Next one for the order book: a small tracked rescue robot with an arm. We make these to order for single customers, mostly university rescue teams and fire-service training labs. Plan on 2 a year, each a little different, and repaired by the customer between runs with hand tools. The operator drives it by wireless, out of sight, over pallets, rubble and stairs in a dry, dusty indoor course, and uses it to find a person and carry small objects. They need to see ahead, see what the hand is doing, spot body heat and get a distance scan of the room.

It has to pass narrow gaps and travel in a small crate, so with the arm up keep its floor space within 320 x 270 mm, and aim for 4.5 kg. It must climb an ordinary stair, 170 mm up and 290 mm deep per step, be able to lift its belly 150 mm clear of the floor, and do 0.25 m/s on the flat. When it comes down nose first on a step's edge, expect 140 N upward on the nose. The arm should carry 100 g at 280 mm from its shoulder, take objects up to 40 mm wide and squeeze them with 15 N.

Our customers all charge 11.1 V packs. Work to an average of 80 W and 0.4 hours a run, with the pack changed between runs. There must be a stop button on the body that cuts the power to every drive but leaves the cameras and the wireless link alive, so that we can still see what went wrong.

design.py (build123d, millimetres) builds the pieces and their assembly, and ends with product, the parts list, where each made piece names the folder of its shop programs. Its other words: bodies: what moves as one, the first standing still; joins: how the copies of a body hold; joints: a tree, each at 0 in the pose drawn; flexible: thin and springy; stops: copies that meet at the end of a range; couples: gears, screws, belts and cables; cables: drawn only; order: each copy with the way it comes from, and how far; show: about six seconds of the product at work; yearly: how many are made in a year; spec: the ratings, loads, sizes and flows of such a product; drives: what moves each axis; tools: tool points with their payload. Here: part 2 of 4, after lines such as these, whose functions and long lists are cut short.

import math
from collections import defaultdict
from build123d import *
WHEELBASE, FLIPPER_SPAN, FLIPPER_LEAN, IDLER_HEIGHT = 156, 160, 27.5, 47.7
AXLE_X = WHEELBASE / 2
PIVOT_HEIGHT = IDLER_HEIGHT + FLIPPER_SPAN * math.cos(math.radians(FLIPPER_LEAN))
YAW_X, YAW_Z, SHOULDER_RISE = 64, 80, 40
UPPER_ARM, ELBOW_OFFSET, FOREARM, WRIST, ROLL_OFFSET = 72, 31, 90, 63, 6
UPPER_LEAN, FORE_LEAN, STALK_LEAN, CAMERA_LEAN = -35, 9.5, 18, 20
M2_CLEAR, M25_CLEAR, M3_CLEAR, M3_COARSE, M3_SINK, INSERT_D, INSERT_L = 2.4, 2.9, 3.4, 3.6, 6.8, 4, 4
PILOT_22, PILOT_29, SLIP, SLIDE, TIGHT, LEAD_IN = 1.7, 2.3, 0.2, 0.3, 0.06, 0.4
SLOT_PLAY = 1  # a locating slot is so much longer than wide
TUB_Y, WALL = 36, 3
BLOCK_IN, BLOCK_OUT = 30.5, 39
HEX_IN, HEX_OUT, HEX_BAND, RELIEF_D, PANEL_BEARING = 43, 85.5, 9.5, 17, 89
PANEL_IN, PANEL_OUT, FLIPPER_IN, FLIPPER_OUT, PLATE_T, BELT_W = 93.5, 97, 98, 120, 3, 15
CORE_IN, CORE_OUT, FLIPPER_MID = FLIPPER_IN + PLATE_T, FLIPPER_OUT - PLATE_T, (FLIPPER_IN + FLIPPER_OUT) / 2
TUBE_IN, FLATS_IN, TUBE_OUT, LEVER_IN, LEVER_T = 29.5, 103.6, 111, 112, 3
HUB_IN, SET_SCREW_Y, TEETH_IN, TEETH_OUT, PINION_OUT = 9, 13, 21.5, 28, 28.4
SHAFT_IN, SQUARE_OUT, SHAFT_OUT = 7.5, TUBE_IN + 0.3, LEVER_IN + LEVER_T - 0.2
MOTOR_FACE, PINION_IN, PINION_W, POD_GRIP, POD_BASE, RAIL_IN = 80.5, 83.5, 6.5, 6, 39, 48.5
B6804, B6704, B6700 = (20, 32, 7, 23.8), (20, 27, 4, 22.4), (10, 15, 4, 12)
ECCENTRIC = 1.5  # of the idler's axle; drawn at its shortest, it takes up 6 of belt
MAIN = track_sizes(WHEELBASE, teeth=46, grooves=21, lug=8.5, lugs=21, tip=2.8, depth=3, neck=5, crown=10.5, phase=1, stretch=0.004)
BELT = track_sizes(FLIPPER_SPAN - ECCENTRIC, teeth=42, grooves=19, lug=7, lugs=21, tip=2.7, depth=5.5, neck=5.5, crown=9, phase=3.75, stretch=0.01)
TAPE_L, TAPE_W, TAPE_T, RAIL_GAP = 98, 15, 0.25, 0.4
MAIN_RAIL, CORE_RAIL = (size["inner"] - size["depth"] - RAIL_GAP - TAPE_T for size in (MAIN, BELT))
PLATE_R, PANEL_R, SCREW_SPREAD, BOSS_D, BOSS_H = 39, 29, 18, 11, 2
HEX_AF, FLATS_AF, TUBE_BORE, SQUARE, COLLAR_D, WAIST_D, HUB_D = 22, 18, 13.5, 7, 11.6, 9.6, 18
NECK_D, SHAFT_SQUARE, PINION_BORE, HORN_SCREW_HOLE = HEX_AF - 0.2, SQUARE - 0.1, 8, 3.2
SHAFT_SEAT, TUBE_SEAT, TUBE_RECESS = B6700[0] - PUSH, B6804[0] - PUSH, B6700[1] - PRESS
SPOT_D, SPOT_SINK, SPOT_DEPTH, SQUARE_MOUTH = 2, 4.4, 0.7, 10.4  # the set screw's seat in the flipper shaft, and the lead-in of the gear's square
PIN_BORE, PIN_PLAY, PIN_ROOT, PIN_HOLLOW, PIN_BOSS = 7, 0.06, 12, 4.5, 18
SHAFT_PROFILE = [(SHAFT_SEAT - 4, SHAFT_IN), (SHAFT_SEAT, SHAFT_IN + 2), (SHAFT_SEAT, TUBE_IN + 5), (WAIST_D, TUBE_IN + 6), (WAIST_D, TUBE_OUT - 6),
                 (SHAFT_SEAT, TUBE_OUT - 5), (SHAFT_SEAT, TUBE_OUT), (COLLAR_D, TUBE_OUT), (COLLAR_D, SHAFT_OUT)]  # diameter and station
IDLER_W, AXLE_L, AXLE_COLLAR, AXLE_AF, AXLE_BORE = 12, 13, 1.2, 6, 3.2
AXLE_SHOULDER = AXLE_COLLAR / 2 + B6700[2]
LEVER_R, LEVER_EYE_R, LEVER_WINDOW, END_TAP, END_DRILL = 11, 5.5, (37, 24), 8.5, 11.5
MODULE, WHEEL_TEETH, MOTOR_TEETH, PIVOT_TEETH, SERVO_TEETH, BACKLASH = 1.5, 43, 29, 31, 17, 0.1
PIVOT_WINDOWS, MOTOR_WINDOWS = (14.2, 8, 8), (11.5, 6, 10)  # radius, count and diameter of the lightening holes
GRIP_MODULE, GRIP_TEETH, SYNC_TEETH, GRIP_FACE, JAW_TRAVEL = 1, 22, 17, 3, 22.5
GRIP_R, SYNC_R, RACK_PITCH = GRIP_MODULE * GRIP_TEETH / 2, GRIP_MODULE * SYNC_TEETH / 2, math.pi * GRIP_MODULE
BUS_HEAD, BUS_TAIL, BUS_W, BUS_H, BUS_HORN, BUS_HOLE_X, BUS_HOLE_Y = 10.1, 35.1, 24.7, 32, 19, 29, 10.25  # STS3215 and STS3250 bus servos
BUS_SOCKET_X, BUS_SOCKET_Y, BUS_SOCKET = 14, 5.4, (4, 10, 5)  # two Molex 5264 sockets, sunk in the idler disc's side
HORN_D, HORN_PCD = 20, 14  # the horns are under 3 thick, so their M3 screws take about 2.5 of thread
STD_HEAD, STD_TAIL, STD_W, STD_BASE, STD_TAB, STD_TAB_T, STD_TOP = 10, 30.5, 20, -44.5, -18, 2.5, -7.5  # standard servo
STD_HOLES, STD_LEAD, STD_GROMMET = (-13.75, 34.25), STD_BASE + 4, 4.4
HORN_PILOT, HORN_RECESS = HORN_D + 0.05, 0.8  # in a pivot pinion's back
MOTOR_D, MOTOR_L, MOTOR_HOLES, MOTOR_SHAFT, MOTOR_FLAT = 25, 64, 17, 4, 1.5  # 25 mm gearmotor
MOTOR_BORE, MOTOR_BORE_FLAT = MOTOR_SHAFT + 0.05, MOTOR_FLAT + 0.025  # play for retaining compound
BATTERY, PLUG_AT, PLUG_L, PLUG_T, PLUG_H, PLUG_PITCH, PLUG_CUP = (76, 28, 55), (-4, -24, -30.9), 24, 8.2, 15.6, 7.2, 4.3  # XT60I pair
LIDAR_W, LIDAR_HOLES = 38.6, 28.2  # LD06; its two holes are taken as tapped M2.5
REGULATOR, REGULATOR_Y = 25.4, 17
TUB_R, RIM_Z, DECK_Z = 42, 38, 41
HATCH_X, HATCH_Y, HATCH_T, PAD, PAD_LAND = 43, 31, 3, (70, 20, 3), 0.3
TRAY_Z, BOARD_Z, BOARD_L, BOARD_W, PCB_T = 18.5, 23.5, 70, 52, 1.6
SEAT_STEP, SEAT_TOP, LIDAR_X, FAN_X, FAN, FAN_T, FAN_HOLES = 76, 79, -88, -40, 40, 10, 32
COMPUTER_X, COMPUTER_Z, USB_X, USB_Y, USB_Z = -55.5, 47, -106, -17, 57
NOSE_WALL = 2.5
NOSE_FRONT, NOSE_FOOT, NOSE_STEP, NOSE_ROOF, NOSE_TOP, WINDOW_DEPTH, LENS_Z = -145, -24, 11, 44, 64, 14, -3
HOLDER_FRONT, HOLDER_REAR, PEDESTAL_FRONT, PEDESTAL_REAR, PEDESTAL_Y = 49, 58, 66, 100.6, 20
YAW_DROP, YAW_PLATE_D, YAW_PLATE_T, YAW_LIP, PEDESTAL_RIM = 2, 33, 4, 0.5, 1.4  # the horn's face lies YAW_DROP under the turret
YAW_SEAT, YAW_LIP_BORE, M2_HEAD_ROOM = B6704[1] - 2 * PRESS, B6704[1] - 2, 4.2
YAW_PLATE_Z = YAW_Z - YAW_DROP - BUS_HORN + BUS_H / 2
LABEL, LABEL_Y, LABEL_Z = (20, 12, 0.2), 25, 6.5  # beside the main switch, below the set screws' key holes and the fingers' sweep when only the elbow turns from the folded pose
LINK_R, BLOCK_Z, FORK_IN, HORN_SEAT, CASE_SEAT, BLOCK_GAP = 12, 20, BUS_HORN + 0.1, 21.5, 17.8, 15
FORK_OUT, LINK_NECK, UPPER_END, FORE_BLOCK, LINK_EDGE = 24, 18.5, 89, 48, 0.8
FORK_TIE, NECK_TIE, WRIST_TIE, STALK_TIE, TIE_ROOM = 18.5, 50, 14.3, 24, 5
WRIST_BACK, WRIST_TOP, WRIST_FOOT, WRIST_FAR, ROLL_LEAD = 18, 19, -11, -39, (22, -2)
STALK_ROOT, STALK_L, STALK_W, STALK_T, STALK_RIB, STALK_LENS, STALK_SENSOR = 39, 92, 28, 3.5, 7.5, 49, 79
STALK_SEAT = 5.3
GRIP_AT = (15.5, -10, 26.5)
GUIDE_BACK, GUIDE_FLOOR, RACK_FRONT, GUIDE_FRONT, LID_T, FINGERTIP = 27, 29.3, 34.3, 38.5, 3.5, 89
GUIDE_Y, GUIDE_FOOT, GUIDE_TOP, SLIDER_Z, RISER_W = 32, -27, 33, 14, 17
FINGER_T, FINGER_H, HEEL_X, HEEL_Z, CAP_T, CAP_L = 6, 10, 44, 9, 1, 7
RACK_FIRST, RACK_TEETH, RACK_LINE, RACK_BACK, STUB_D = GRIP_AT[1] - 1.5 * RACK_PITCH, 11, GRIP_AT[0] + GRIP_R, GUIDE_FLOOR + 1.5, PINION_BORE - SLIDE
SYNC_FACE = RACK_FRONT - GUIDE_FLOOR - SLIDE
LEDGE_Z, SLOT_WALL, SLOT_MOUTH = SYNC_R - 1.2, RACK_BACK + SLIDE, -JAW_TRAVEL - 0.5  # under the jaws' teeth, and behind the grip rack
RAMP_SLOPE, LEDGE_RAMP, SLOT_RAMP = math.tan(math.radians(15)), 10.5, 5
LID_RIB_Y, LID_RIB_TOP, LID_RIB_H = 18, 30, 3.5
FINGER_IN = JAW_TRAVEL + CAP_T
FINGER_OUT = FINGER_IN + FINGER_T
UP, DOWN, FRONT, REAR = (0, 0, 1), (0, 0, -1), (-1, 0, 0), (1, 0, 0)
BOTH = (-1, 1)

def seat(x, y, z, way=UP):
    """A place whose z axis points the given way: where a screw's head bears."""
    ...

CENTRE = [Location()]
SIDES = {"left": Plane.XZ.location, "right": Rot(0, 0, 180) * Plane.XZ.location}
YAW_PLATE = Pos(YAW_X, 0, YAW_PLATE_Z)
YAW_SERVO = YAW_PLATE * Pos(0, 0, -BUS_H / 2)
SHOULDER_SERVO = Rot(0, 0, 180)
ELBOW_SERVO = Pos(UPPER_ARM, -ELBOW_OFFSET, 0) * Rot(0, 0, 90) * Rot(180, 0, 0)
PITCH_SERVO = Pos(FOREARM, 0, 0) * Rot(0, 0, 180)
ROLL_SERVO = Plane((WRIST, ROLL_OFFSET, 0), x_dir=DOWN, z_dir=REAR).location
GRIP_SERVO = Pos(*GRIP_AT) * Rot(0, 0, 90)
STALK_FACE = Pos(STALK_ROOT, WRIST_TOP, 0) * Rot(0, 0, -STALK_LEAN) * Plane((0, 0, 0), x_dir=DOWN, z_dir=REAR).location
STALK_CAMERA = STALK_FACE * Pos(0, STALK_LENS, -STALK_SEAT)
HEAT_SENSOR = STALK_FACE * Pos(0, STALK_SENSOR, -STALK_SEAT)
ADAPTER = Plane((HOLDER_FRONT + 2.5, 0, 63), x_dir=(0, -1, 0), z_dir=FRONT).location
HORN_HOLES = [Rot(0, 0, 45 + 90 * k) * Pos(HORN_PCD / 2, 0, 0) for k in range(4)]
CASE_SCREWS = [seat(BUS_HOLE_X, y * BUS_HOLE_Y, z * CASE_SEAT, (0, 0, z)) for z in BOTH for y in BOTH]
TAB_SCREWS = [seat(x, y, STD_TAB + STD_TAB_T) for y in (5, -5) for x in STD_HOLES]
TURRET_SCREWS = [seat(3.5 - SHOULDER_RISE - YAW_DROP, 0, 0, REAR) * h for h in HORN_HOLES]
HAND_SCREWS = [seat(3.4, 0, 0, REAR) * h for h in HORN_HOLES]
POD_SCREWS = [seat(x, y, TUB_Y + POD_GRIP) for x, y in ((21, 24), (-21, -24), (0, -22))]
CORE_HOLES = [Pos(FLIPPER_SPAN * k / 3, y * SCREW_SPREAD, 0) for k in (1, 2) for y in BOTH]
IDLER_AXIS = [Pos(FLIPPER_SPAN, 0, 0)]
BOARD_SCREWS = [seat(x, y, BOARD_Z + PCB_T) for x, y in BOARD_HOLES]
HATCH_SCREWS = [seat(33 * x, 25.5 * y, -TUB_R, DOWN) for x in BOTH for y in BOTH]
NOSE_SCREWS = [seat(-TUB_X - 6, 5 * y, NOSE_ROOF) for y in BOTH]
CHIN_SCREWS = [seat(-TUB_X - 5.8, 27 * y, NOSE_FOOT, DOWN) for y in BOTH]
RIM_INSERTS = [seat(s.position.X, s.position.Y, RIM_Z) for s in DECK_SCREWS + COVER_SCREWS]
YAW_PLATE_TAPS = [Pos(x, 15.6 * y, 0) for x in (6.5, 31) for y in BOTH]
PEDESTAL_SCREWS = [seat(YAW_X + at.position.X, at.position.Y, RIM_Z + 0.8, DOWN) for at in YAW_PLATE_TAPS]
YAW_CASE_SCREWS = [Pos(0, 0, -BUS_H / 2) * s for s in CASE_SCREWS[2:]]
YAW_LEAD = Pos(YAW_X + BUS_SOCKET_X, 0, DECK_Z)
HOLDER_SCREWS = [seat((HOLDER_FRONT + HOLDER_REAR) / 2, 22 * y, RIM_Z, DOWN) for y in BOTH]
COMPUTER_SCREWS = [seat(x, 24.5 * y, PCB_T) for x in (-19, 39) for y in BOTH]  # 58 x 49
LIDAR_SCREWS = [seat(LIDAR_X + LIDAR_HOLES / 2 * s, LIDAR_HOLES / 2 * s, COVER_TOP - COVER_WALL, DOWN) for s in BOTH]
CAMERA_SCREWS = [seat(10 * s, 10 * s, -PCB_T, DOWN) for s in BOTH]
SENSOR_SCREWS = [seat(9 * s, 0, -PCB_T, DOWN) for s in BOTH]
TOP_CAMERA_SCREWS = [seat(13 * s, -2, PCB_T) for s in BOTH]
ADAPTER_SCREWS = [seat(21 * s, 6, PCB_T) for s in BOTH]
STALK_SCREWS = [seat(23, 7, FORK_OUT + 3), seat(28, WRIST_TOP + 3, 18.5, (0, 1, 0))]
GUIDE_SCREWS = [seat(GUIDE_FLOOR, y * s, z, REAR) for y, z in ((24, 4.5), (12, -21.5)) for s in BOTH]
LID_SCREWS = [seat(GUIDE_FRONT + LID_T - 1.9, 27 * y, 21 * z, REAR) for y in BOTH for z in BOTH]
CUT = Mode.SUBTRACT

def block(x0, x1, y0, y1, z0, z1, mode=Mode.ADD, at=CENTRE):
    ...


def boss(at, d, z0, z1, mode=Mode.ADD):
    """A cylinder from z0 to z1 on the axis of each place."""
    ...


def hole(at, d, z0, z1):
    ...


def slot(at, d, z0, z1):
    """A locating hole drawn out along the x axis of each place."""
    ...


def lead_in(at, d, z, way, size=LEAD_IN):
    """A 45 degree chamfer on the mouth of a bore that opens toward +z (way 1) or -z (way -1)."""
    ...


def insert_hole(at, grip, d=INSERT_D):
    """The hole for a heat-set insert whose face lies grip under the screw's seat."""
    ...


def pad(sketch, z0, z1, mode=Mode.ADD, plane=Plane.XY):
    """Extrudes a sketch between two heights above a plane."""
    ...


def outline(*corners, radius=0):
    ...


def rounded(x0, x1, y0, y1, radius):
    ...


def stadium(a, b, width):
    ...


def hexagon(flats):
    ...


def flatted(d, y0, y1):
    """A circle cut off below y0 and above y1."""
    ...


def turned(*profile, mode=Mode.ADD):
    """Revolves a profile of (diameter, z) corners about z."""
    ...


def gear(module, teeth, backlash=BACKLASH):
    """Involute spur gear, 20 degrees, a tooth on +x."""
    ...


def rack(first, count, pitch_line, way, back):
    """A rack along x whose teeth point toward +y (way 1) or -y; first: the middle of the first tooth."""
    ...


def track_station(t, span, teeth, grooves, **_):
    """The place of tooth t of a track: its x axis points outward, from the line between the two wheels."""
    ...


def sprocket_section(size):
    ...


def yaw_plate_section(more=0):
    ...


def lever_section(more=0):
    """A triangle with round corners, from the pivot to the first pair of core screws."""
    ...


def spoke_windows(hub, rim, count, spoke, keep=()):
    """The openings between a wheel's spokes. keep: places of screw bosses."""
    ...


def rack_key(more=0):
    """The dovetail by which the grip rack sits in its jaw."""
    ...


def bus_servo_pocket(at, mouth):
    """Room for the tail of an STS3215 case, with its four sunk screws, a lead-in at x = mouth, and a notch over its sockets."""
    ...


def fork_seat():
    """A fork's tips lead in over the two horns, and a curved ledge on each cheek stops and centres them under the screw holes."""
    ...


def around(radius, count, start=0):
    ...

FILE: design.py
def make_wheel_shaft():
    """Hollow, from hexagon bar: 6804 and 6704 seats outside, 6700 seats inside"""
    d = TUBE_SEAT
    with BuildPart() as p:
        turned((0, TUBE_IN), (d - 1, TUBE_IN), (d, TUBE_IN + 0.5), (d, BLOCK_OUT), (NECK_D, BLOCK_OUT), (NECK_D, PANEL_BEARING), (d, PANEL_BEARING),
               (d, TUBE_OUT - 0.5), (d - 1, TUBE_OUT), (0, TUBE_OUT))
        pad(hexagon(HEX_AF), HEX_IN, HEX_OUT)
        hole(CENTRE, 2 * HEX_AF, HEX_IN + HEX_BAND, HEX_OUT - HEX_BAND)
        boss(CENTRE, RELIEF_D, HEX_IN + HEX_BAND, HEX_OUT - HEX_BAND)
        hole(CENTRE, TUBE_BORE, TUBE_IN, TUBE_OUT)
        for z, way in ((TUBE_IN, -1), (TUBE_OUT, 1)):
            hole(CENTRE, TUBE_RECESS, z, z - way * B6700[2])
            lead_in(CENTRE, TUBE_RECESS, z, way, 0.3)
        for y in BOTH:
            block(-d, d, y * FLATS_AF / 2, y * d, FLATS_IN, TUBE_OUT, CUT)
    return p.part


def make_spacer():
    """Between the inner rings of the panel's 6804 and the flipper's 6704"""
    with BuildPart() as p:
        boss(CENTRE, B6704[3] + 0.6, PANEL_BEARING + B6804[2], CORE_IN + BOSS_H - B6704[2])
        hole(CENTRE, B6704[0] + SLIP, PANEL_BEARING, CORE_IN)
    return p.part


def make_flipper_shaft():
    """Slides through the wheel shaft's two bearings, with a square at each end"""
    with BuildPart() as p:
        turned((0, SHAFT_IN), *SHAFT_PROFILE, (0, SHAFT_OUT))
        for z0, z1 in ((SHAFT_IN, SQUARE_OUT), (LEVER_IN, SHAFT_OUT)):
            block(0, SQUARE, -SQUARE, SQUARE, z0, z1, CUT, around(SHAFT_SQUARE / 2, 4))
        spot = [seat(0, 0, SET_SCREW_Y, REAR)]
        hole(spot, SPOT_D, -SQUARE, SQUARE)
        lead_in(spot, SPOT_D, SHAFT_SQUARE / 2, 1, (SPOT_SINK - SPOT_D) / 2)
        hole(CENTRE, 4, SHAFT_OUT - END_TAP, SHAFT_OUT)  # M4
        hole(CENTRE, 3.3, SHAFT_OUT - END_DRILL, SHAFT_OUT)
    return p.part


def make_pivot_gear():
    """On the flipper shaft's inner square"""
    with BuildPart() as p:
        pad(gear(MODULE, PIVOT_TEETH), TEETH_IN, TEETH_OUT)
        turned((0, HUB_IN), (HUB_D - 1, HUB_IN), (HUB_D, HUB_IN + 0.5), (HUB_D, TEETH_OUT), (B6700[3], TEETH_OUT), (B6700[3], TUBE_IN), (0, TUBE_IN))
        block(-SQUARE / 2, SQUARE / 2, -SQUARE / 2, SQUARE / 2, HUB_IN, TUBE_IN, CUT)
        lead_in(CENTRE, SQUARE - 0.2, TUBE_IN, 1, (SQUARE_MOUTH - SQUARE + 0.2) / 2)
        hole(around(*PIVOT_WINDOWS[:2]), PIVOT_WINDOWS[2], TEETH_IN, TEETH_OUT)
        hole([seat(0, 0, SET_SCREW_Y, REAR)], 4, 0, HUB_D)  # M4
    return p.part


def make_pivot_pinion():
    """Centred on a flipper servo's horn and screwed to it, four M3 on a 14 circle"""
    back = BUS_HORN - HORN_RECESS
    with BuildPart() as p:
        pad(gear(MODULE, SERVO_TEETH), back, PINION_OUT)
        hole(CENTRE, HORN_PILOT, back, BUS_HORN)
        hole(CENTRE, PIN_BORE, back, PINION_OUT)
        hole(HORN_HOLES, HORN_SCREW_HOLE, back, PINION_OUT)
    return p.part


def make_motor_pinion():
    """Bonded on the gearmotor's 4 mm shaft with its flat"""
    with BuildPart() as p:
        pad(gear(MODULE, MOTOR_TEETH), 0, PINION_W)
        pad(flatted(MOTOR_BORE, -MOTOR_SHAFT, MOTOR_BORE_FLAT), 0, PINION_W, CUT)
        hole(around(*MOTOR_WINDOWS[:2]), MOTOR_WINDOWS[2], 0, PINION_W)
    return p.part


def flipper_plate(outside, way):
    """What both plates share: the outline, five bosses and the hexagon socket for the idler's axle. way: toward the flipper's middle."""
    inside, ring = outside + way * PLATE_T, FLIPPER_MID - way * AXLE_SHOULDER
    pad(stadium((0, 0), (FLIPPER_SPAN, 0), 2 * PLATE_R), min(outside, inside), max(outside, inside))
    chamfer(edges().filter_by_position(Axis.Z, outside - 0.1, outside + 0.1), 0.8)
    boss(CORE_HOLES, BOSS_D, inside, inside + way * BOSS_H)
    boss(IDLER_AXIS, BOSS_D + 5, inside, ring - way * SLIDE)
    pad(IDLER_AXIS[0] * hexagon(AXLE_AF + SLIP), *sorted((FLIPPER_MID - way * AXLE_L / 2, ring)), CUT)
    hole(CORE_HOLES + IDLER_AXIS, M3_CLEAR, outside, FLIPPER_MID)


def make_inner_plate():
    with BuildPart() as p:
        flipper_plate(FLIPPER_IN, 1)
        hole(CORE_HOLES + IDLER_AXIS, 8, FLIPPER_IN, FLIPPER_IN + 0.8)
        for at in CORE_HOLES + IDLER_AXIS:
            pad(at * hexagon(5.7), FLIPPER_IN, FLIPPER_IN + 3.2, CUT)  # ISO 4032 M3
        # Seat of the 6704 bearing
        boss(CENTRE, B6704[1] + 6, CORE_IN, CORE_IN + BOSS_H)
        hole(CENTRE, B6704[1] - 2.5, FLIPPER_IN, FLIPPER_MID)
        hole(CENTRE, B6704[1] - TIGHT, CORE_IN + BOSS_H - B6704[2], FLIPPER_MID)
        lead_in(CENTRE, B6704[1] - TIGHT, CORE_IN + BOSS_H, 1)
    return p.part


def make_outer_plate():
    with BuildPart() as p:
        flipper_plate(FLIPPER_OUT, -1)
        hole(CORE_HOLES + IDLER_AXIS, 8, FLIPPER_OUT - 2, FLIPPER_OUT)
        hole(CENTRE, 10, CORE_OUT, CORE_OUT + 1.4)  # room for the shaft's end screw
    return p.part


def make_flipper_core():
    """Spacer between the plates; the belt's teeth slide on the tapes along its edges"""
    span, third = BELT["span"], FLIPPER_SPAN / 3
    with BuildPart() as p:
        block(28.5, span - 28.5, -CORE_RAIL, CORE_RAIL, CORE_IN, CORE_OUT)
        hole(CENTRE + [Pos(span, 0, 0)], 2 * BELT["inner"] + 3, CORE_IN, CORE_OUT)
        fillet(p.edges().filter_by(Axis.Z), 1.5)
        pad(rounded(third + 8, 2 * third - 8, 2.5 - CORE_RAIL, CORE_RAIL - 2.5, 4), CORE_IN, CORE_OUT, CUT)
        pad(rounded(44, span - 44, 8 - SCREW_SPREAD, SCREW_SPREAD - 8, 3), CORE_IN, CORE_OUT, CUT)
        for y in BOTH:
            for x in (38, span - 56):
                pad(stadium((x, y * 28.7), (x + 18, y * 28.7), 5.5), CORE_IN, CORE_OUT, CUT)
        # One round socket locates each plate, the slot in line with it bears the torque, and the other two bosses stand free
        hole(CORE_HOLES, M3_COARSE, CORE_IN, CORE_OUT)
        for z in (CORE_IN, CORE_OUT - BOSS_H):
            hole(CORE_HOLES[:1], BOSS_D + SLIDE, z, z + BOSS_H)
            slot(CORE_HOLES[2:3], BOSS_D + SLIDE, z, z + BOSS_H)
            hole(CORE_HOLES[1::2], BOSS_D + SLOT_PLAY, z, z + BOSS_H)
        pad(lever_section(SLIDE), LEVER_IN, CORE_OUT, CUT)
    return p.part


def make_flipper_lever():
    """Carries the pivot's torque from the shaft's square into the core"""
    with BuildPart() as p:
        extrude(lever_section(), amount=LEVER_T, dir=UP)
        block(-SQUARE / 2, SQUARE / 2, -SQUARE / 2, SQUARE / 2, 0, LEVER_T, CUT)
        hole(CORE_HOLES[:2], M3_CLEAR, 0, LEVER_T)
        hole([Pos(LEVER_WINDOW[0], 0, 0)], LEVER_WINDOW[1], 0, LEVER_T)
    return p.part


def make_sprocket():
    """On the wheel shaft's flats"""
    z0, z1 = CORE_IN + 0.6, LEVER_IN - 0.4
    with BuildPart() as p:
        pad(sprocket_section(BELT), z0, z1)
        hole(CENTRE, B6704[1] + 8, z0, FLATS_IN)
        pad(flatted(B6804[0] + SLIP, -FLATS_AF / 2 - 0.1, FLATS_AF / 2 + 0.1), z0, z1, CUT)
        pad(spoke_windows(19.5, 32.2, 6, 4), z0, z1, CUT)
    return p.part


def make_idler():
    """Turns on two 6700 bearings"""
    half, ring = IDLER_W / 2, AXLE_COLLAR / 2
    with BuildPart() as p:
        pad(sprocket_section(BELT), -half, half)
        pad(spoke_windows(12, 32.2, 6, 3), -half, half, CUT)
        hole(CENTRE, B6700[1] - 1.6, -half, half)
        for way in BOTH:
            hole(CENTRE, 20.5, way * AXLE_SHOULDER, way * half)
            hole(CENTRE, B6700[1] - TIGHT, way * ring, way * half)
            lead_in(CENTRE, B6700[1] - TIGHT, way * AXLE_SHOULDER, way)
    return p.part


def make_idler_axle():
    """An eccentric sleeve round the fifth screw: its hexagons are set round in the plates' sockets to tighten the belt"""
    half = [(0, AXLE_SHOULDER), (SHAFT_SEAT, AXLE_SHOULDER), (SHAFT_SEAT, AXLE_COLLAR / 2), (COLLAR_D, AXLE_COLLAR / 2)]
    with BuildPart() as p:
        turned(*half, *[(d, -z) for d, z in half[::-1]])
        pad(Pos(ECCENTRIC, 0) * hexagon(AXLE_AF), -AXLE_L / 2, AXLE_L / 2)
        hole([Pos(ECCENTRIC, 0, 0)], AXLE_BORE, -AXLE_L / 2, AXLE_L / 2)
    return p.part


# ---------------------------------------------------------------- arm: x along each link, z along its joint, y toward its back
def make_pedestal():
    top, half = YAW_Z - 0.4, BUS_W / 2 + SLIP
    with BuildPart() as p:
        pad(rounded(PEDESTAL_FRONT, PEDESTAL_REAR, -PEDESTAL_Y, PEDESTAL_Y, 1.5), DECK_Z, top)
        # Step under the turret
        pad(outline((YAW_X, top - 3), (74, top - 3), (76, top), (YAW_X, top)), -PEDESTAL_Y, PEDESTAL_Y, CUT, Plane.XZ)
        # Seat of the yaw plate, shaft for the servo's tail, notch for its lead
        pad(Pos(YAW_X, 0) * yaw_plate_section(SLIP), YAW_PLATE_Z, top, CUT)
        block(YAW_X, YAW_X + BUS_TAIL + 0.1, -half, half, DECK_Z, top, CUT)
        block(-3, 3, 0, PEDESTAL_Y, 0, 5, CUT, [YAW_LEAD])
        hole(PEDESTAL_SCREWS, M3_CLEAR, DECK_Z - YAW_Z, 0)
    return p.part


def make_adapter_holder():
    top = YAW_Z - 3.3
    with BuildPart() as p:
        pad(outline((-30, DECK_Z), (30, DECK_Z), (30, top - 2), (28, top), (-28, top), (-30, top - 2)), HOLDER_FRONT, HOLDER_REAR, plane=Plane.YZ)
        block(-26, 26, -10.5, 10.5, 0, 3, CUT, [ADAPTER])
        block(-BUS_HEAD - SLIP, 0, -BUS_W / 2 - SLIP, BUS_W / 2 + SLIP, -BUS_H, BUS_H, CUT, [YAW_SERVO])
        hole([YAW_PLATE], YAW_PLATE_D + 1, -SLIDE, YAW_PLATE_T)
        block(HOLDER_FRONT, HOLDER_REAR, 10, 18, DECK_Z, DECK_Z + 7, CUT)  # way for the yaw servo's lead
        hole([ADAPTER * s for s in ADAPTER_SCREWS], PILOT_22, -9, 0)
        insert_hole(HOLDER_SCREWS, WALL)
    return p.part


def make_yaw_plate():
    """Holds the 6704 bearing that takes the arm's weight and tilt; the yaw servo hangs under it"""
    with BuildPart() as p:
        pad(yaw_plate_section(), 0, YAW_PLATE_T)
        hole(CENTRE, YAW_LIP_BORE, 0, YAW_PLATE_T)
        hole(CENTRE, YAW_SEAT, YAW_LIP, YAW_PLATE_T)
        hole(YAW_PLATE_TAPS, 3, 0, YAW_PLATE_T)  # M3
        hole(YAW_CASE_SCREWS, M2_CLEAR, -YAW_PLATE_T, 0)
        hole(YAW_CASE_SCREWS, M2_HEAD_ROOM, 0, YAW_PLATE_T)
    return p.part


def make_turret():
    with BuildPart() as p:
        block(-SHOULDER_RISE, -BLOCK_GAP, -15.5, 15.5, -BLOCK_Z, BLOCK_Z)
        chamfer(p.edges().filter_by(Axis.Z).group_by(Axis.X)[0], 2.5)
        # Spigot in the yaw bearing, and a shoulder on its inner ring
        foot = [seat(-SHOULDER_RISE, 0, 0, FRONT)]
        boss(foot, B6704[3], 0, YAW_Z - YAW_PLATE_Z - YAW_LIP - B6704[2])
        boss(foot, B6704[0] - 0.1, 0, YAW_DROP)
        chamfer(p.edges().group_by(Axis.X)[0], LEAD_IN)
        bus_servo_pocket(SHOULDER_SERVO, BLOCK_GAP)
        hole(TURRET_SCREWS, M3_CLEAR, -4, 0)
        hole(TURRET_SCREWS, 6.2, 0, 4)
    return p.part


def link_blank(*steps):
    """A link with a round end and broken edges. steps: (x, half width), seen from its back."""
    steps = ((-LINK_R - 2, FORK_OUT), *steps)
    pad(outline(*[(x, -z) for x, z in steps], *steps[::-1]), -LINK_R, LINK_R, plane=Plane.XZ)
    chamfer(edges().filter_by(Plane.XZ), LINK_EDGE)
    pad(stadium((0, 0), (2 * FOREARM, 0), 2 * LINK_R), -FORK_OUT, FORK_OUT, Mode.INTERSECT)


def vents(columns, face, depth):
    hole([seat(x, face, z, (0, 1, 0)) for x in columns for z in (-12, -4, 4, 12)], 2.6, -depth, 0)


def make_upper_arm():
    with BuildPart() as p:
        link_blank((20, FORK_OUT), (34, LINK_NECK), (52, LINK_NECK), (55, BLOCK_Z), (UPPER_END - 1.5, BLOCK_Z), (UPPER_END, BLOCK_Z - 1.5))
        pad(rounded(-30, 25, -FORK_IN, FORK_IN, 12), -LINK_R, LINK_R, CUT, Plane.XZ)
        pad(stadium((42, 0), (48, 0), 17), -LINK_R, LINK_R, CUT, Plane.XZ)
        bus_servo_pocket(ELBOW_SERVO, ELBOW_OFFSET - LINK_R)
        block(UPPER_ARM, UPPER_END, -LINK_R, 5, -7, 7, CUT)
        vents((61, 68, 75, 82), LINK_R, 9)
        fork_seat()
    return p.part


def make_forearm():
    half = 16.5
    with BuildPart() as p:
        link_blank((27, FORK_OUT), (27, FORK_OUT - 1.5), (31, FORK_OUT - 1.5), (34, LINK_NECK), (FORE_BLOCK + 2, LINK_NECK))
        with BuildSketch(Plane.YZ.offset(FORE_BLOCK)) as housing:
            Rectangle(2 * half, 2 * BLOCK_Z)
            chamfer(housing.vertices(), 3)
        extrude(amount=FOREARM - BLOCK_GAP - FORE_BLOCK)
        pad(rounded(-40, 28, -FORK_IN, FORK_IN, 15), -LINK_R, LINK_R, CUT, Plane.XZ)
        pad(Pos(FORE_BLOCK, 0) * Rot(0, 0, 90) * flatted(17, 0, 17), -LINK_R, LINK_R, CUT, Plane.XZ)
        bus_servo_pocket(PITCH_SERVO, BLOCK_GAP)
        vents((57, 67), half, 5)
        fork_seat()
    return p.part


def make_wrist_bracket():
    face = WRIST + STD_TAB
    with BuildPart() as p:
        with BuildSketch():
            Circle(LINK_R)
            Polygon((0, -LINK_R), (face, WRIST_FOOT), (face, WRIST_TOP), (WRIST_BACK + 2, WRIST_TOP), (16, LINK_R), (0, LINK_R), align=None)
        extrude(amount=FORK_OUT, both=True)
        fillet(p.edges().filter_by(Plane.XY).filter_by(lambda e: e.center().X < face - 1), 1.5)
        block(-LINK_R, WRIST_BACK, -20, 20, -FORK_IN, FORK_IN, CUT)
        pad(rounded(ROLL_OFFSET - 13, WRIST_TOP, WRIST_FAR, 0, 3), WRIST_BACK, face, plane=Plane.YZ)  # round the roll servo's tail
        block(-STD_HEAD - SLIP, STD_TAIL + SLIP, -STD_W / 2 - SLIP, STD_W / 2 + SLIP, STD_BASE - 0.5, 0, CUT, [ROLL_SERVO])
        hole([ROLL_SERVO * s for s in TAB_SCREWS] + STALK_SCREWS, PILOT_29, -10.5, 0)
        # The servo's grommet and lead slide down a slot from the pocket's mouth, and its 8 x 2.6 plug passes the window
        way = STD_GROMMET / 2 + SLIDE
        block(ROLL_LEAD[0], face, ROLL_OFFSET - way, ROLL_OFFSET + way, STD_HEAD, STD_HEAD + 5.5, CUT)
        block(-way, way, -4.5, ROLL_OFFSET + way - ROLL_LEAD[1], STD_HEAD, STD_HEAD + 5.5, CUT, [Pos(*ROLL_LEAD)])
        pad(Pos(*ROLL_LEAD) * rounded(-way, way, -4.5, 4.5, 1), STD_HEAD, FORK_OUT, CUT)
        fork_seat()
    return p.part


def make_stalk():
    leg_at, leg_out = STALK_SCREWS[0].position, FORK_OUT + 3
    with BuildPart() as p:
        pad(rounded(-STALK_W / 2, STALK_W / 2, -10, STALK_L, 8), -STALK_RIB, 0, plane=Plane(STALK_FACE))
        block(-STALK_W, STALK_W, STALK_LENS - 14, STALK_LENS + 14, -10, -STALK_T, CUT, [STALK_FACE])
        block(-STALK_W, STALK_W, STALK_SENSOR - 9, STALK_L, -10, -STALK_T, CUT, [STALK_FACE])
        block(0, WRIST, -10, WRIST_TOP, -STALK_W, STALK_W, CUT)
        pad(outline((22, WRIST_TOP), (STALK_ROOT - 1, WRIST_TOP), (STALK_ROOT + 3, WRIST_TOP + 16), (32, WRIST_TOP + 16), (22, WRIST_TOP + 3)), -STALK_W / 2, FORK_OUT)
        pad(stadium((leg_at.X, leg_at.Y), (33, WRIST_TOP + 6), 10), FORK_OUT, leg_out)
        posts = [STALK_CAMERA * s for s in CAMERA_SCREWS] + [HEAT_SENSOR * s for s in SENSOR_SCREWS]
        boss(posts[2:], 5, -PCB_T - 2, -PCB_T)
        for x in BOTH:
            block(7.5 * x, STALK_W / 2 * x, STALK_LENS - 14, STALK_LENS + 14, -STALK_SEAT, 0, at=[STALK_FACE])  # rails beside the lens hole
        hole(posts, PILOT_22, -8, 0)
        hole([STALK_CAMERA], 14.6, 0, 8)
        hole([HEAT_SENSOR], 9.8, 0, 8)
        hole(STALK_SCREWS, 3.2, -3, 0)
        hole(STALK_SCREWS[1:], 6.4, 0, 16)
    return p.part

# ---------------------------------------------------------------- gripper
def make_hand_cradle():
    top, floor = GRIP_AT[2] + STD_TAB, GRIP_AT[2] + STD_BASE - SLIP
    wall = GRIP_AT[0] - STD_W / 2 - SLIP
    with BuildPart() as p:
        boss([seat(0, 0, 0, REAR)], 24, -1.5, 2.4)
        hole([seat(0, 0, 0, REAR)], HORN_D + SLIP, -1.5, 0)
        lead_in([seat(0, 0, 0, REAR)], HORN_D + SLIP, -1.5, -1)
        block(2.4, wall, -22, 22, floor, top)
        pad(rounded(2.4, GUIDE_BACK, -27.5, 28, 1.5), 0.5, top)
        block(2.4, GUIDE_BACK, -22, 22, floor - 6.5, floor)
        # Side window with round corners, for the servo's lead
        block(wall, GUIDE_BACK, -22, -20, floor, 0.5)
        pad(rounded(wall + 1.5, GUIDE_BACK + 5, floor, 0.5, 3), 20, 22, CUT, Plane.XZ)
        block(-STD_HEAD - SLIP, STD_TAIL + SLIP, -STD_W, STD_W / 2 + SLIP, STD_BASE - SLIP, 0, CUT, [GRIP_SERVO])
        hole(HAND_SCREWS, M3_CLEAR, -4, 0)
        hole(HAND_SCREWS, 6.1, 0, 3)
        hole([GRIP_SERVO * s for s in TAB_SCREWS[:2]], PILOT_29, -11, 0)
        hole(GUIDE_SCREWS, PILOT_22, -10.5, 0)
    return p.part


def make_jaw_guide():
    rack_top = GRIP_AT[2] + GRIP_FACE + SLIDE
    with BuildPart() as p:
        pad(rounded(-GUIDE_Y, GUIDE_Y, GUIDE_FOOT, GUIDE_TOP, 1), GUIDE_BACK, GUIDE_FRONT, plane=Plane.YZ)
        # Ways for the two jaws, their pinion and the driven rack
        block(RACK_FRONT, GUIDE_FRONT, -FINGER_OUT, FINGER_OUT, -SLIDER_Z - SLIDE, SLIDER_Z + SLIDE, CUT)
        for z in BOTH:
            block(GUIDE_FLOOR, GUIDE_FRONT, -FINGER_OUT, FINGER_OUT, z * LEDGE_Z, z * (SLIDER_Z + SLIDE), CUT)
        hole([seat(0, 0, 0, REAR)], 2 * SYNC_R + 3, GUIDE_FLOOR, GUIDE_FRONT)
        block(GUIDE_FLOOR, GUIDE_FRONT, SLOT_MOUTH, RISER_W + 1.5, SLIDER_Z, rack_top, CUT)
        block(GUIDE_BACK, SLOT_WALL, -GUIDE_Y, RISER_W + 1.5, GRIP_AT[2] - SLIDE, rack_top, CUT)
        block(GUIDE_FLOOR, GUIDE_FRONT, -22, 22, GUIDE_FOOT + 2, -SLIDER_Z - 2.5, CUT)
        # The ways are greased. Ramps lead a tilted jaw's teeth onto the ledges, and the rack's end into its slot
        for z in BOTH:
            ramps = outline((-LEDGE_RAMP, z * LEDGE_Z), (LEDGE_RAMP, z * LEDGE_Z), (0, z * (LEDGE_Z - LEDGE_RAMP * RAMP_SLOPE)))
            pad(ramps, GUIDE_FLOOR, RACK_FRONT, CUT, Plane.YZ)
        pad(Pos(SLOT_WALL, SLOT_MOUTH) * outline((0, 0), (0, -SLOT_RAMP), (SLOT_RAMP * RAMP_SLOPE, 0)), GRIP_AT[2] - SLIDE, rack_top, CUT)
        boss([seat(0, 0, 0, REAR)], STUB_D, GUIDE_FLOOR, RACK_FRONT)
        hole(GUIDE_SCREWS, 2.5, -3, 0)
        hole(GUIDE_SCREWS, 6, 0, 12)
        hole(LID_SCREWS, PILOT_22, -8, 0)
    return p.part


def make_guide_lid():
    with BuildPart() as p:
        pad(rounded(-GUIDE_Y, GUIDE_Y, GUIDE_FOOT, GUIDE_TOP, 1), GUIDE_FRONT, GUIDE_FRONT + LID_T, plane=Plane.YZ)
        # A broad rib over the driven jaw keeps its rack in mesh
        pad(rounded(-LID_RIB_Y, LID_RIB_Y, 0, LID_RIB_TOP, 3), GUIDE_FRONT, GUIDE_FRONT + LID_T + LID_RIB_H, plane=Plane.YZ)
        block(GUIDE_FRONT, FINGERTIP, -FINGER_OUT - SLIDE, FINGER_OUT + SLIDE, -HEEL_Z - SLIDE, HEEL_Z + SLIDE, CUT)
        hole(LID_SCREWS, 2.5, -2, 0)
        hole(LID_SCREWS, 4.6, 0, 2)
    return p.part


def jaw(first_tooth):
    """A finger on a slider, whose rack lies above the middle pinion."""
    back, front = GUIDE_FLOOR + SLIDE, GUIDE_FRONT - SLIDE
    pad(rack(first_tooth, 10, SYNC_R, -1, SLIDER_Z), back, RACK_FRONT + SLIDE, plane=Plane.YZ)
    block(back, front, -5.5, FINGER_OUT, SYNC_R + 1.25, SLIDER_Z)
    block(RACK_FRONT + SLIDE, front, -5.5, FINGER_OUT, FINGER_H / 2 + SLIDE, SLIDER_Z)
    block(RACK_FRONT + SLIDE, HEEL_X, JAW_TRAVEL + SLIDE, FINGER_OUT, -FINGER_H / 2, HEEL_Z)  # the heel bears the 25 N of a stalled servo
    block(front, HEEL_X, 8, FINGER_OUT, FINGER_H / 2 + SLIDE, HEEL_Z)
    block(RACK_FRONT + SLIDE, FINGERTIP, FINGER_IN, FINGER_OUT, -FINGER_H / 2, FINGER_H / 2)


def make_driven_jaw():
    z = GRIP_AT[2]
    with BuildPart() as p:
        jaw(-1.25 * RACK_PITCH)
        block(GUIDE_FLOOR + SLIDE, GUIDE_FRONT - SLIDE, 0, RISER_W, SLIDER_Z, z + GRIP_FACE)
        block(GUIDE_BACK, RACK_BACK, 0, RISER_W, z, z + GRIP_FACE, CUT)
        pad(rack_key(0.1), z, z + GRIP_FACE, CUT)
    return p.part


def make_grip_rack():
    with BuildPart() as p:
        pad(Rot(0, 0, 90) * rack(RACK_FIRST, RACK_TEETH, -RACK_LINE, 1, -RACK_BACK), 0, GRIP_FACE)
        pad(rack_key(), 0, GRIP_FACE)
    return p.part


def make_following_jaw():
    with BuildPart() as p:
        jaw(-0.75 * RACK_PITCH)
    return p.part


def make_grip_pinion():
    with BuildPart() as p:
        pad(gear(GRIP_MODULE, GRIP_TEETH), 0, GRIP_FACE)
        hole(CENTRE, PINION_BORE, 0, GRIP_FACE)
        hole(HORN_HOLES, HORN_SCREW_HOLE, 0, GRIP_FACE)
    return p.part


def make_jaw_pinion():
    """Between the two jaws' racks"""
    with BuildPart() as p:
        pad(gear(GRIP_MODULE, SYNC_TEETH, backlash=SLIP), 0, SYNC_FACE)
        hole(CENTRE, PINION_BORE, 0, SYNC_FACE)
    return p.part


# ---------------------------------------------------------------- bought parts
def make_screw(d, length, head, socket=0):
    """head: the (diameter, z) corners of the head, from the shank up. With no socket it is a thread-forming screw with a cross recess."""
    top = head[-1][1]
    point = [(0.76 * d, -length), (d, 0.12 * d - length)] if socket else [(0.2 * d, -length), (d, 0.8 * d - length)]
    with BuildPart() as p:
        turned((0, -length), *point, *head, (0, top))
        if socket:
            pad(hexagon(socket), top - 0.55 * socket, top, CUT)
        else:
            block(-0.45 * d, 0.45 * d, -0.3, 0.3, top - 1, top, CUT, [Location(), Rot(0, 0, 90)])
    return p.part


def make_cap_screw(d, length):
    across, socket = {2: (3.8, 1.5), 2.5: (4.5, 2), 3: (5.5, 2.5)}[d]
    return make_screw(d, length, [(d, 0), (across, 0), (across, 0.9 * d), (0.91 * across, d)], socket)


def make_button_screw(d, length):
    return make_screw(d, length, [(d, 0), (1.9 * d, 0), (1.9 * d, 0.08 * d), (1.73 * d, 0.22 * d), (0.85 * d, 0.55 * d)], {3: 2, 4: 2.5}[d])


def make_sunk_screw(length):
    return make_screw(3, length, [(3, -1.86), (6.72, 0)], 2)


def make_tapping_screw(d, length):
    return make_screw(d, length, [(d, 0), (1.9 * d, 0), (1.9 * d, 0.48 * d), (1.25 * d, 0.83 * d)])


def make_ring(bore, outside, z0, z1):
    with BuildPart() as p:
        turned((bore, z0), (outside, z0), (outside, z1), (bore, z1))
    return p.part


def make_inner_ring(size):
    return make_ring(size[0], size[3], 0, size[2])


def make_outer_ring(size):
    """With its balls and seals."""
    _, outside, width, inner = size
    land = outside - (outside - inner) / 2
    with BuildPart() as p:
        turned((inner + 0.1, 0.3), (land, 0.3), (land, 0), (outside, 0), (outside, width), (land, width), (land, width - 0.3), (inner + 0.1, width - 0.3))
    return p.part


def make_nut():
    with BuildPart() as p:
        pad(hexagon(5.5), 0, 2.4)
        hole(CENTRE, 3, 0, 2.4)
    return p.part


def make_bus_servo_case():
    with BuildPart() as p:
        pad(rounded(-BUS_HEAD, BUS_TAIL, -BUS_W / 2, BUS_W / 2, 3), -BUS_H / 2, BUS_H / 2)
        hole(CENTRE, 6.1, -BUS_H, BUS_H)
        hole(CASE_SCREWS, 2, -7.5, 0)
        length, width, depth = BUS_SOCKET
        block(-length / 2, length / 2, -width / 2, width / 2, 0, depth, CUT, [Pos(BUS_SOCKET_X, y * BUS_SOCKET_Y, -BUS_H / 2) for y in BOTH])
    return p.part


def make_bus_servo_horn():
    """The output: horn, shaft and idler disc."""
    with BuildPart() as p:
        boss(CENTRE, 6, -BUS_HORN, BUS_HORN)
        for z in BOTH:
            boss(CENTRE, HORN_D - 0.03, z * (BUS_H / 2 + 0.1), z * BUS_HORN)
        hole(HORN_HOLES, 3, -BUS_HORN, BUS_HORN)
    return p.part


def make_hand_servo_case():
    with BuildPart() as p:
        pad(rounded(-STD_HEAD, STD_TAIL, -STD_W / 2, STD_W / 2, 1.5), STD_BASE, STD_TOP)
        pad(rounded(-STD_HEAD - 7, STD_TAIL + 7, -9, 9, 1.5), STD_TAB, STD_TAB + STD_TAB_T)
        turned((0, STD_TOP), (19, STD_TOP), (19, -6), (13, -6), (13, -4.6), (0, -4.6))
        block(-STD_HEAD - 2.5, 0, -STD_GROMMET / 2, STD_GROMMET / 2, STD_LEAD - 1.6, STD_LEAD + 1.6)
        hole(CENTRE, 6, -16, 0)
        hole(TAB_SCREWS, 4, -STD_TAB_T, 0)
    return p.part


def make_hand_servo_horn():
    with BuildPart() as p:
        turned((0, -15.9), (5.9, -15.9), (5.9, -4.5), (9, -4.5), (9, -2.5), (HORN_D, -2.5), (HORN_D, 0), (0, 0))
        hole(HORN_HOLES, 3, -2.5, 0)
    return p.part


def make_gearmotor():
    with BuildPart() as p:
        turned((0, -MOTOR_L), (14, -MOTOR_L), (14, -57), (MOTOR_D, -57), (MOTOR_D, -55), (24.4, -55), (24.4, -23), (MOTOR_D, -23), (MOTOR_D, 0), (7, 0), (7, 2.5), (0, 2.5))
        block(6, 10.5, -6.5, 6.5, -MOTOR_L + 1, -57)  # encoder's socket
        hole(CENTRE, MOTOR_SHAFT + 0.1, -10, 3)
        hole([Pos(0, y * MOTOR_HOLES / 2, 0) for y in BOTH], 3, -6, 0)
    return p.part


def make_gearmotor_shaft():
    with BuildPart() as p:
        boss(CENTRE, MOTOR_SHAFT, -9.9, 11.5)
        block(-3, 3, MOTOR_FLAT, 3, PINION_IN - MOTOR_FACE, 12, CUT)
    return p.part


def make_battery():
    length, width, height = BATTERY
    with BuildPart() as p:
        block(-length / 2, length / 2, -width / 2, width / 2, 0, height)
        fillet(p.edges(), 2)
    return p.part


def make_foam_pad():
    with BuildPart() as p:
        Box(*PAD, align=(Align.CENTER, Align.CENTER, Align.MIN))
    return p.part


def make_slide_tape():
    with BuildPart() as p:
        block(-TAPE_L / 2, TAPE_L / 2, -TAPE_T / 2, TAPE_T / 2, -TAPE_W / 2, TAPE_W / 2)
    return p.part


def plug_cups(way):
    boss([seat(way * PLUG_L / 2, 0, z * PLUG_PITCH / 2, (way, 0, 0)) for z in BOTH], PLUG_CUP, 0, PLUG_CUP)
    boss([seat(way * PLUG_L / 2, 0, 0, (way, 0, 0))], 1.5, 0, PLUG_CUP)


def make_battery_plug():
    """XT60I, the half on the pack's leads; its third pin is the thermistor's."""
    with BuildPart() as p:
        block(-PLUG_L / 2, -4, -PLUG_T / 2, PLUG_T / 2, -PLUG_H / 2, PLUG_H / 2)
        block(-4, 3.6, -3.3, 3.3, -7, 7)
        plug_cups(-1)
    return p.part


def make_battery_socket():
    with BuildPart() as p:
        block(-4, PLUG_L / 2, -PLUG_T / 2, PLUG_T / 2, -PLUG_H / 2, PLUG_H / 2)
        block(-4, 3.6, -3.3, 3.3, -7, 7, CUT)
        plug_cups(1)
    return p.part


def make_regulator():
    half = REGULATOR / 2
    with BuildPart() as p:
        block(-half, half, 0, PCB_T, 0, REGULATOR)
        block(-10, 1, PCB_T, 7, 11, 22)
        boss([seat(6.5, PCB_T, z, (0, 1, 0)) for z in (12, 20)], 6.3, 0, 7)
        block(-7, 7, PCB_T, 8, 1, 7)
    return p.part


def make_computer():
    with BuildPart() as p:
        pad(rounded(-42.5, 42.5, -28, 28, 3), 0, PCB_T)
        hole(COMPUTER_SCREWS, 2.7, -PCB_T, 0)
        block(-44, -23, 10, 26, PCB_T, 15)  # network socket
        block(-44, -27, -9, 5, PCB_T, 16.5)  # USB sockets
        block(-14, 35, 22, 27, PCB_T, 10)  # pin header
        block(-31, -22.5, -27, -22, PCB_T, 5)  # camera socket
        block(35, 40, -5, 5, PCB_T, 5)  # USB header
        block(2, 24, -11, 11, PCB_T, 5)
        block(-0.6, 0.6, -11, 11, 5, 13, at=[Pos(3 + 4 * k, 0, 0) for k in range(6)])  # heat sink
    return p.part


def make_usb_socket():
    """The computer's upright USB-A socket."""
    with BuildPart() as p:
        block(0, 19, -2.9, 2.9, -6.5, 6.5)
        block(11, 19, -2.9, 2.9, COMPUTER_Z + PCB_T - USB_Z, 0)
        block(0, 10, -2.3, 2.3, -6.05, 6.05, CUT)
        block(6, 8, -3, 3, -1, 1, CUT, [Pos(0, 0, 2.7 * z) for z in BOTH])
    return p.part


def make_usb_plug():
    with BuildPart() as p:
        pad(rounded(-4, 4, -7.5, 7.5, 2), -24, 0, plane=Plane.YZ)
        block(0, 10, -2.32, 2.32, -6.05, 6.05)
        boss([seat(0, 0, 0, FRONT)], 7, 24, 33)
    return p.part


def make_lidar():
    with BuildPart() as p:
        pad(rounded(-LIDAR_W / 2, LIDAR_W / 2, -LIDAR_W / 2, LIDAR_W / 2, 6), 0, 21)
        turned((0, 21), (35.3, 21), (35.3, 33), (34.3, 33.5), (0, 33.5))
        hole([Pos(s.position.X - LIDAR_X, s.position.Y, 0) for s in LIDAR_SCREWS], 2.5, 0, 8)
    return p.part


def make_fan():
    with BuildPart() as p:
        pad(rounded(-FAN / 2, FAN / 2, -FAN / 2, FAN / 2, 2), 0, FAN_T)
        hole(CENTRE, FAN - 3, 0, FAN_T)
        boss(CENTRE, 18, 0, FAN_T - 1)
        block(0, 11, -1, 1, 0, 1.5, at=around(8, 4))
        block(0, 9, -3.5, 3.5, -0.4, 0.4, at=[a * Pos(0, 0, 5.5) * Rot(40, 0, 0) for a in around(8, 7)])
        corners = around(FAN_HOLES / math.sqrt(2), 4, 45)
        hole(corners, M3_CLEAR, 0, FAN_T)
        hole(corners[:1], 6, FAN_T - 4, FAN_T)
    return p.part


def make_camera():
    with BuildPart() as p:
        pad(rounded(-12.5, 12.5, -12.5, 12.5, 1.5), -PCB_T, 0)
        turned((0, 0), (14, 0), (14, 6), (12, 6), (12, 9), (14, 9), (14, 14), (10, 14), (8, 13), (0, 13))
        block(-5, 5, -11, -6, -PCB_T - 3, -PCB_T)
        hole(CAMERA_SCREWS, 2.4, -PCB_T, 0)
    return p.part


def make_top_camera():
    with BuildPart() as p:
        pad(rounded(-16, 16, -9.3, 9.3, 1.5), 0, PCB_T)
        block(-4.2, 4.2, -3, 5.4, PCB_T, 4.5)
        boss([Pos(0, 1.2, 0)], 6, 4.5, 6)
        block(-10, 10, -8.5, -5, PCB_T, 3.4)
        hole(TOP_CAMERA_SCREWS, 2.4, -PCB_T, 0)
    return p.part


def make_heat_sensor():
    with BuildPart() as p:
        pad(rounded(-12, 12, -8, 8, 3), -PCB_T, 0)
        boss(CENTRE, 9.3, 0, 5)
        block(-5, 5, 2, 7, -PCB_T - 4, -PCB_T)
        hole(SENSOR_SCREWS, 2.4, -PCB_T, 0)
    return p.part


def make_bus_adapter():
    with BuildPart() as p:
        pad(rounded(-25, 25, -10, 10, 2), 0, PCB_T)
        block(-5, 5, -8, -3, PCB_T, 7.5, at=[Pos(x, 0, 0) for x in (-18, -6, 6, 18)])  # keyed bus sockets
        block(-5, 5, 1, 8, PCB_T, 5)
        hole(ADAPTER_SCREWS, 2.4, -PCB_T, 0)
    return p.part


def make_main_switch():
    with BuildPart() as p:
        block(-10.5, 10.5, -7.5, 7.5, 0, 2)
        block(-9.5, 9.5, -6.35, 6.35, -11, 0)
        pad(outline((-8.3, 2), (8.3, 2), (8.3, 5), (-8.3, 3)), -5, 5, plane=Plane.XZ)
        pad(outline((-9.5, -7), (9.5, -7), (10.1, -WALL), (-10.1, -WALL)), -3, 3, plane=Plane.XZ)  # snap barbs
        block(-0.4, 0.4, -2.4, 2.4, -17, -11, at=[Pos(3.5 * x, 3.5 * y, 0) for x in BOTH for y in BOTH])
    return p.part


def make_stop_button():
    with BuildPart() as p:
        turned((0, -20), (10, -20), (10, -9), (12, -9), (12, 0), (15, 0), (15, 4), (9, 4), (9, 8), (18, 8), (18, 12), (13, 14), (0, 14))
    return p.part


def make_stop_nut():
    with BuildPart() as p:
        pad(hexagon(14), -2, 0)
        hole(CENTRE, 12, -2, 0)
    return p.part


def make_warning_label():
    with BuildPart() as p:
        Box(*LABEL, align=(Align.CENTER, Align.CENTER, Align.MIN))
    return p.part


def make_tie(half_y, half_z):
    """A cable tie drawn round a link, with room for the leads on each side."""
    def loop(more):
        y, z, reach = half_y + more, half_z + more / 2, half_z + TIE_ROOM + more
        return outline((-y, -z), (2 - y, -reach), (y - 2, -reach), (y, -z), (y, z), (y - 2, reach), (2 - y, reach), (-y, z), radius=1.5 + more)

    with BuildPart() as p:
        pad(loop(1), -1.25, 1.25, plane=Plane.YZ)
        pad(loop(0), -1.25, 1.25, CUT, Plane.YZ)
        block(-2.2, 2.2, half_y + 0.2, half_y + 4, -half_z, 4.5 - half_z)
    return p.part


def make_stalk_tie():
    """Round the stalk and the leads on its back."""
    def loop(more):
        x, back = STALK_W / 2 + more, -STALK_RIB - 4.6 - more
        return outline((x, more), (-x, more), (-x, -STALK_RIB - more), (-6, back), (6, back), (x, -STALK_RIB - more))

    with BuildPart() as p:
        pad(loop(1), -1.25, 1.25, plane=Plane.XZ)
        pad(loop(0), -1.25, 1.25, CUT, Plane.XZ)
        block(STALK_W / 2 + 0.2, STALK_W / 2 + 4, -2.2, 2.2, -STALK_RIB, 4.5 - STALK_RIB)
    return p.part


def make_finger_cap():
    y, z = FINGER_T / 2, FINGER_H / 2
    with BuildPart() as p:
        block(CAP_T - CAP_L, CAP_T, -y - CAP_T, y + CAP_T, -z - CAP_T, z + CAP_T)
        fillet(p.edges().filter_by(lambda e: e.center().X > CAP_T - CAP_L + 0.1), 1.2)
        block(-CAP_L, 0, -y, y, -z, z, CUT)
    return p.part


# ---------------------------------------------------------------- where each copy sits, what it moves with, and when it goes in
PLACES, BODIES = defaultdict(list), defaultdict(list, chassis=[])
JOINS, JOINTS, COUPLES, DRIVES, ORDER = [], [], [], [], []

BODY = Pos(0, 0, PIVOT_HEIGHT)
TURRET = BODY * Plane.XZ.location * Pos(YAW_X, YAW_Z + SHOULDER_RISE, 0) * Rot(0, 0, 90)
UPPER = TURRET * Rot(0, 0, -UPPER_LEAN)
FORE = UPPER * Pos(ELBOW_SERVO.position) * Rot(0, 0, UPPER_LEAN - FORE_LEAN)
CUFF = FORE * Pos(FOREARM, 0, 0) * Rot(0, 0, FORE_LEAN - 90)
HAND = Pos((CUFF * ROLL_SERVO).position)


def point(frame, x=0, y=0, z=0):
    return [round(v, 3) for v in (frame * Pos(x, y, z)).position]


def way_of(frame, way=UP):
    return [round(v, 6) for v in (frame * Pos(*way)).position - frame.position]


def turn_of(frame, within=Location()):
    x, y, _ = way_of(within.inverse() * frame, REAR)
    return math.degrees(math.atan2(y, x))


def copy_of(piece, body, at):
    PLACES[piece].append(at)
    BODIES[body].append(f"{piece}-{len(PLACES[piece])}")
    return BODIES[body][-1]


def step(steps, copies, frame=None, way=UP, travel=40):
    steps.append({"put": copies, "from": way_of(frame, way), "travel": travel} if steps else {"put": copies})


def put(steps, piece, body, at, way=UP, travel=40):
    """One copy, which comes from the given way of its own frame."""
    name = copy_of(piece, body, at)
    step(steps, [name], at, way, travel)
    return name


def put_group(steps, name, group, frame, way=UP, travel=60):
    steps.append({"group": name, "steps": group})
    step(steps, ["@" + name], frame, way, travel)


def put_all(steps, piece, body, seats, travel=25):
    """Copies that come along their own axes, one step for each direction."""
    by_way = defaultdict(list)
    for at in seats:
        by_way[tuple(way_of(at))].append(copy_of(piece, body, at))
    for way, names in by_way.items():
        step(steps, names, Location(), way, travel)
    return [name for names in by_way.values() for name in names]


def on(frame, seats, lift=0):
    return [frame * s * Pos(0, 0, lift) for s in seats]


def put_inserts(steps, host, body, frame, seats, grip, piece="Insert M3"):
    JOINS.extend([name, host, "press"] for name in put_all(steps, piece, body, on(frame, seats, -grip), 10))


def put_bearing(steps, number, at, outer_body, inner_body, housing, way=UP):
    """Presses a bearing into its housing, and gives its inner ring's name."""
    rings = [copy_of(f"Bearing {number} outer", outer_body, at), copy_of(f"Bearing {number} inner", inner_body, at)]
    step(steps, rings, at, way, 20)
    JOINS.append([rings[0], housing, "press"])
    return rings[1]


def put_servo(steps, kind, at, fixed, moving, turn=0, way=FRONT):
    parts = [copy_of(f"{kind} servo case", fixed, at), copy_of(f"{kind} servo horn", moving, at * Rot(0, 0, turn))]
    step(steps, parts, at, way, 50)
    return parts


def hinge(name, parent, body, frame, way=UP, **more):
    JOINTS.append({"name": name, "type": "hinge", "on": parent, "moves": body, "at": point(frame), "axis": way_of(frame, way), **more})


def corner_name(side, end):
    return f"{'front' if (end < 0) == (side == 'left') else 'rear'} {side}"


def flipper_frame(side, end):
    return BODY * SIDES[side] * Pos(end * AXLE_X, 0, 0) * Rot(0, 0, end * FLIPPER_LEAN - 90)


def pivot_gear_frame(side, end):
    """Its x axis is the set screw's: outward and a little up."""
    return flipper_frame(side, end) * Rot(0, 0, 90 * end)


def wheel_frame(side, end):
    """Of the turns at which the wheel meets the main track's teeth, the one at which the sprocket meets its belt's too."""
    axle = BODY * SIDES[side] * Pos(end * AXLE_X, 0, 0)
    first = turn_of(track_station(MAIN["phase"] + (end < 0) * MAIN["teeth"] / 2, **MAIN))
    tooth = turn_of(flipper_frame(side, end) * track_station(BELT["phase"] + BELT["teeth"] / 2, **BELT), axle)
    turns = [first + 360 * k / MAIN["grooves"] for k in range(MAIN["grooves"])]
    return axle * Rot(0, 0, min(turns, key=lambda turn: abs(math.remainder(tooth - turn, 360 / BELT["grooves"]))))


def meshing(bearing, gear_turn, gear_teeth, pinion_teeth):
    """The turn at which a pinion meets the teeth of its gear, from which it lies at the given bearing."""
    return bearing + 180 + 180 / pinion_teeth + (bearing - gear_turn) * gear_teeth / pinion_teeth


def put_tapes(steps, host, body, frame, rail, way, stations):
    for z in stations:
        JOINS.append([put(steps, "Slide tape", body, frame * Pos(0, way * (rail + TAPE_T / 2), z), (0, way, 0), 10), host, "glue"])


# Ratings hold at the pack's 11.1 V, with 95% through a spur stage.
# The level arm with its payload asks 1.0 N m of the shoulder, and 0.1 more to speed up.
BUS_DRIVE = dict(rated=0.91, peak=2.7, brake=False)  # STS3215
HEAVY_DRIVE = dict(rated=1.45, peak=2.9, brake=False)  # STS3250, its current limited to the 2.5 A that its plug bears
MOTOR_DRIVE = dict(rated=0.45, peak=1.15, brake=False)  # gearmotor
HAND_DRIVE = dict(rated=0.35, peak=1.0, brake=False)  # standard servo at 6 V


def geared(drive, ratio):
    return {**drive, **{key: round(0.95 * ratio * drive[key], 2) for key in ("rated", "peak")}}


def build_tub():
    tub = put(ORDER, "Tub", "chassis", BODY)
    for seats, grip in ((RIM_INSERTS, 0), (HATCH_SCREWS, HATCH_T), (BOARD_SCREWS, BOARD_Z + PCB_T - TRAY_Z), (NOSE_SCREWS, NOSE_ROOF - RIM_Z), (CHIN_SCREWS, NOSE_WALL)):
        put_inserts(ORDER, tub, "chassis", BODY, seats, grip)
    for frame in SIDES.values():
        put_inserts(ORDER, tub, "chassis", BODY * frame, POD_SCREWS, POD_GRIP)
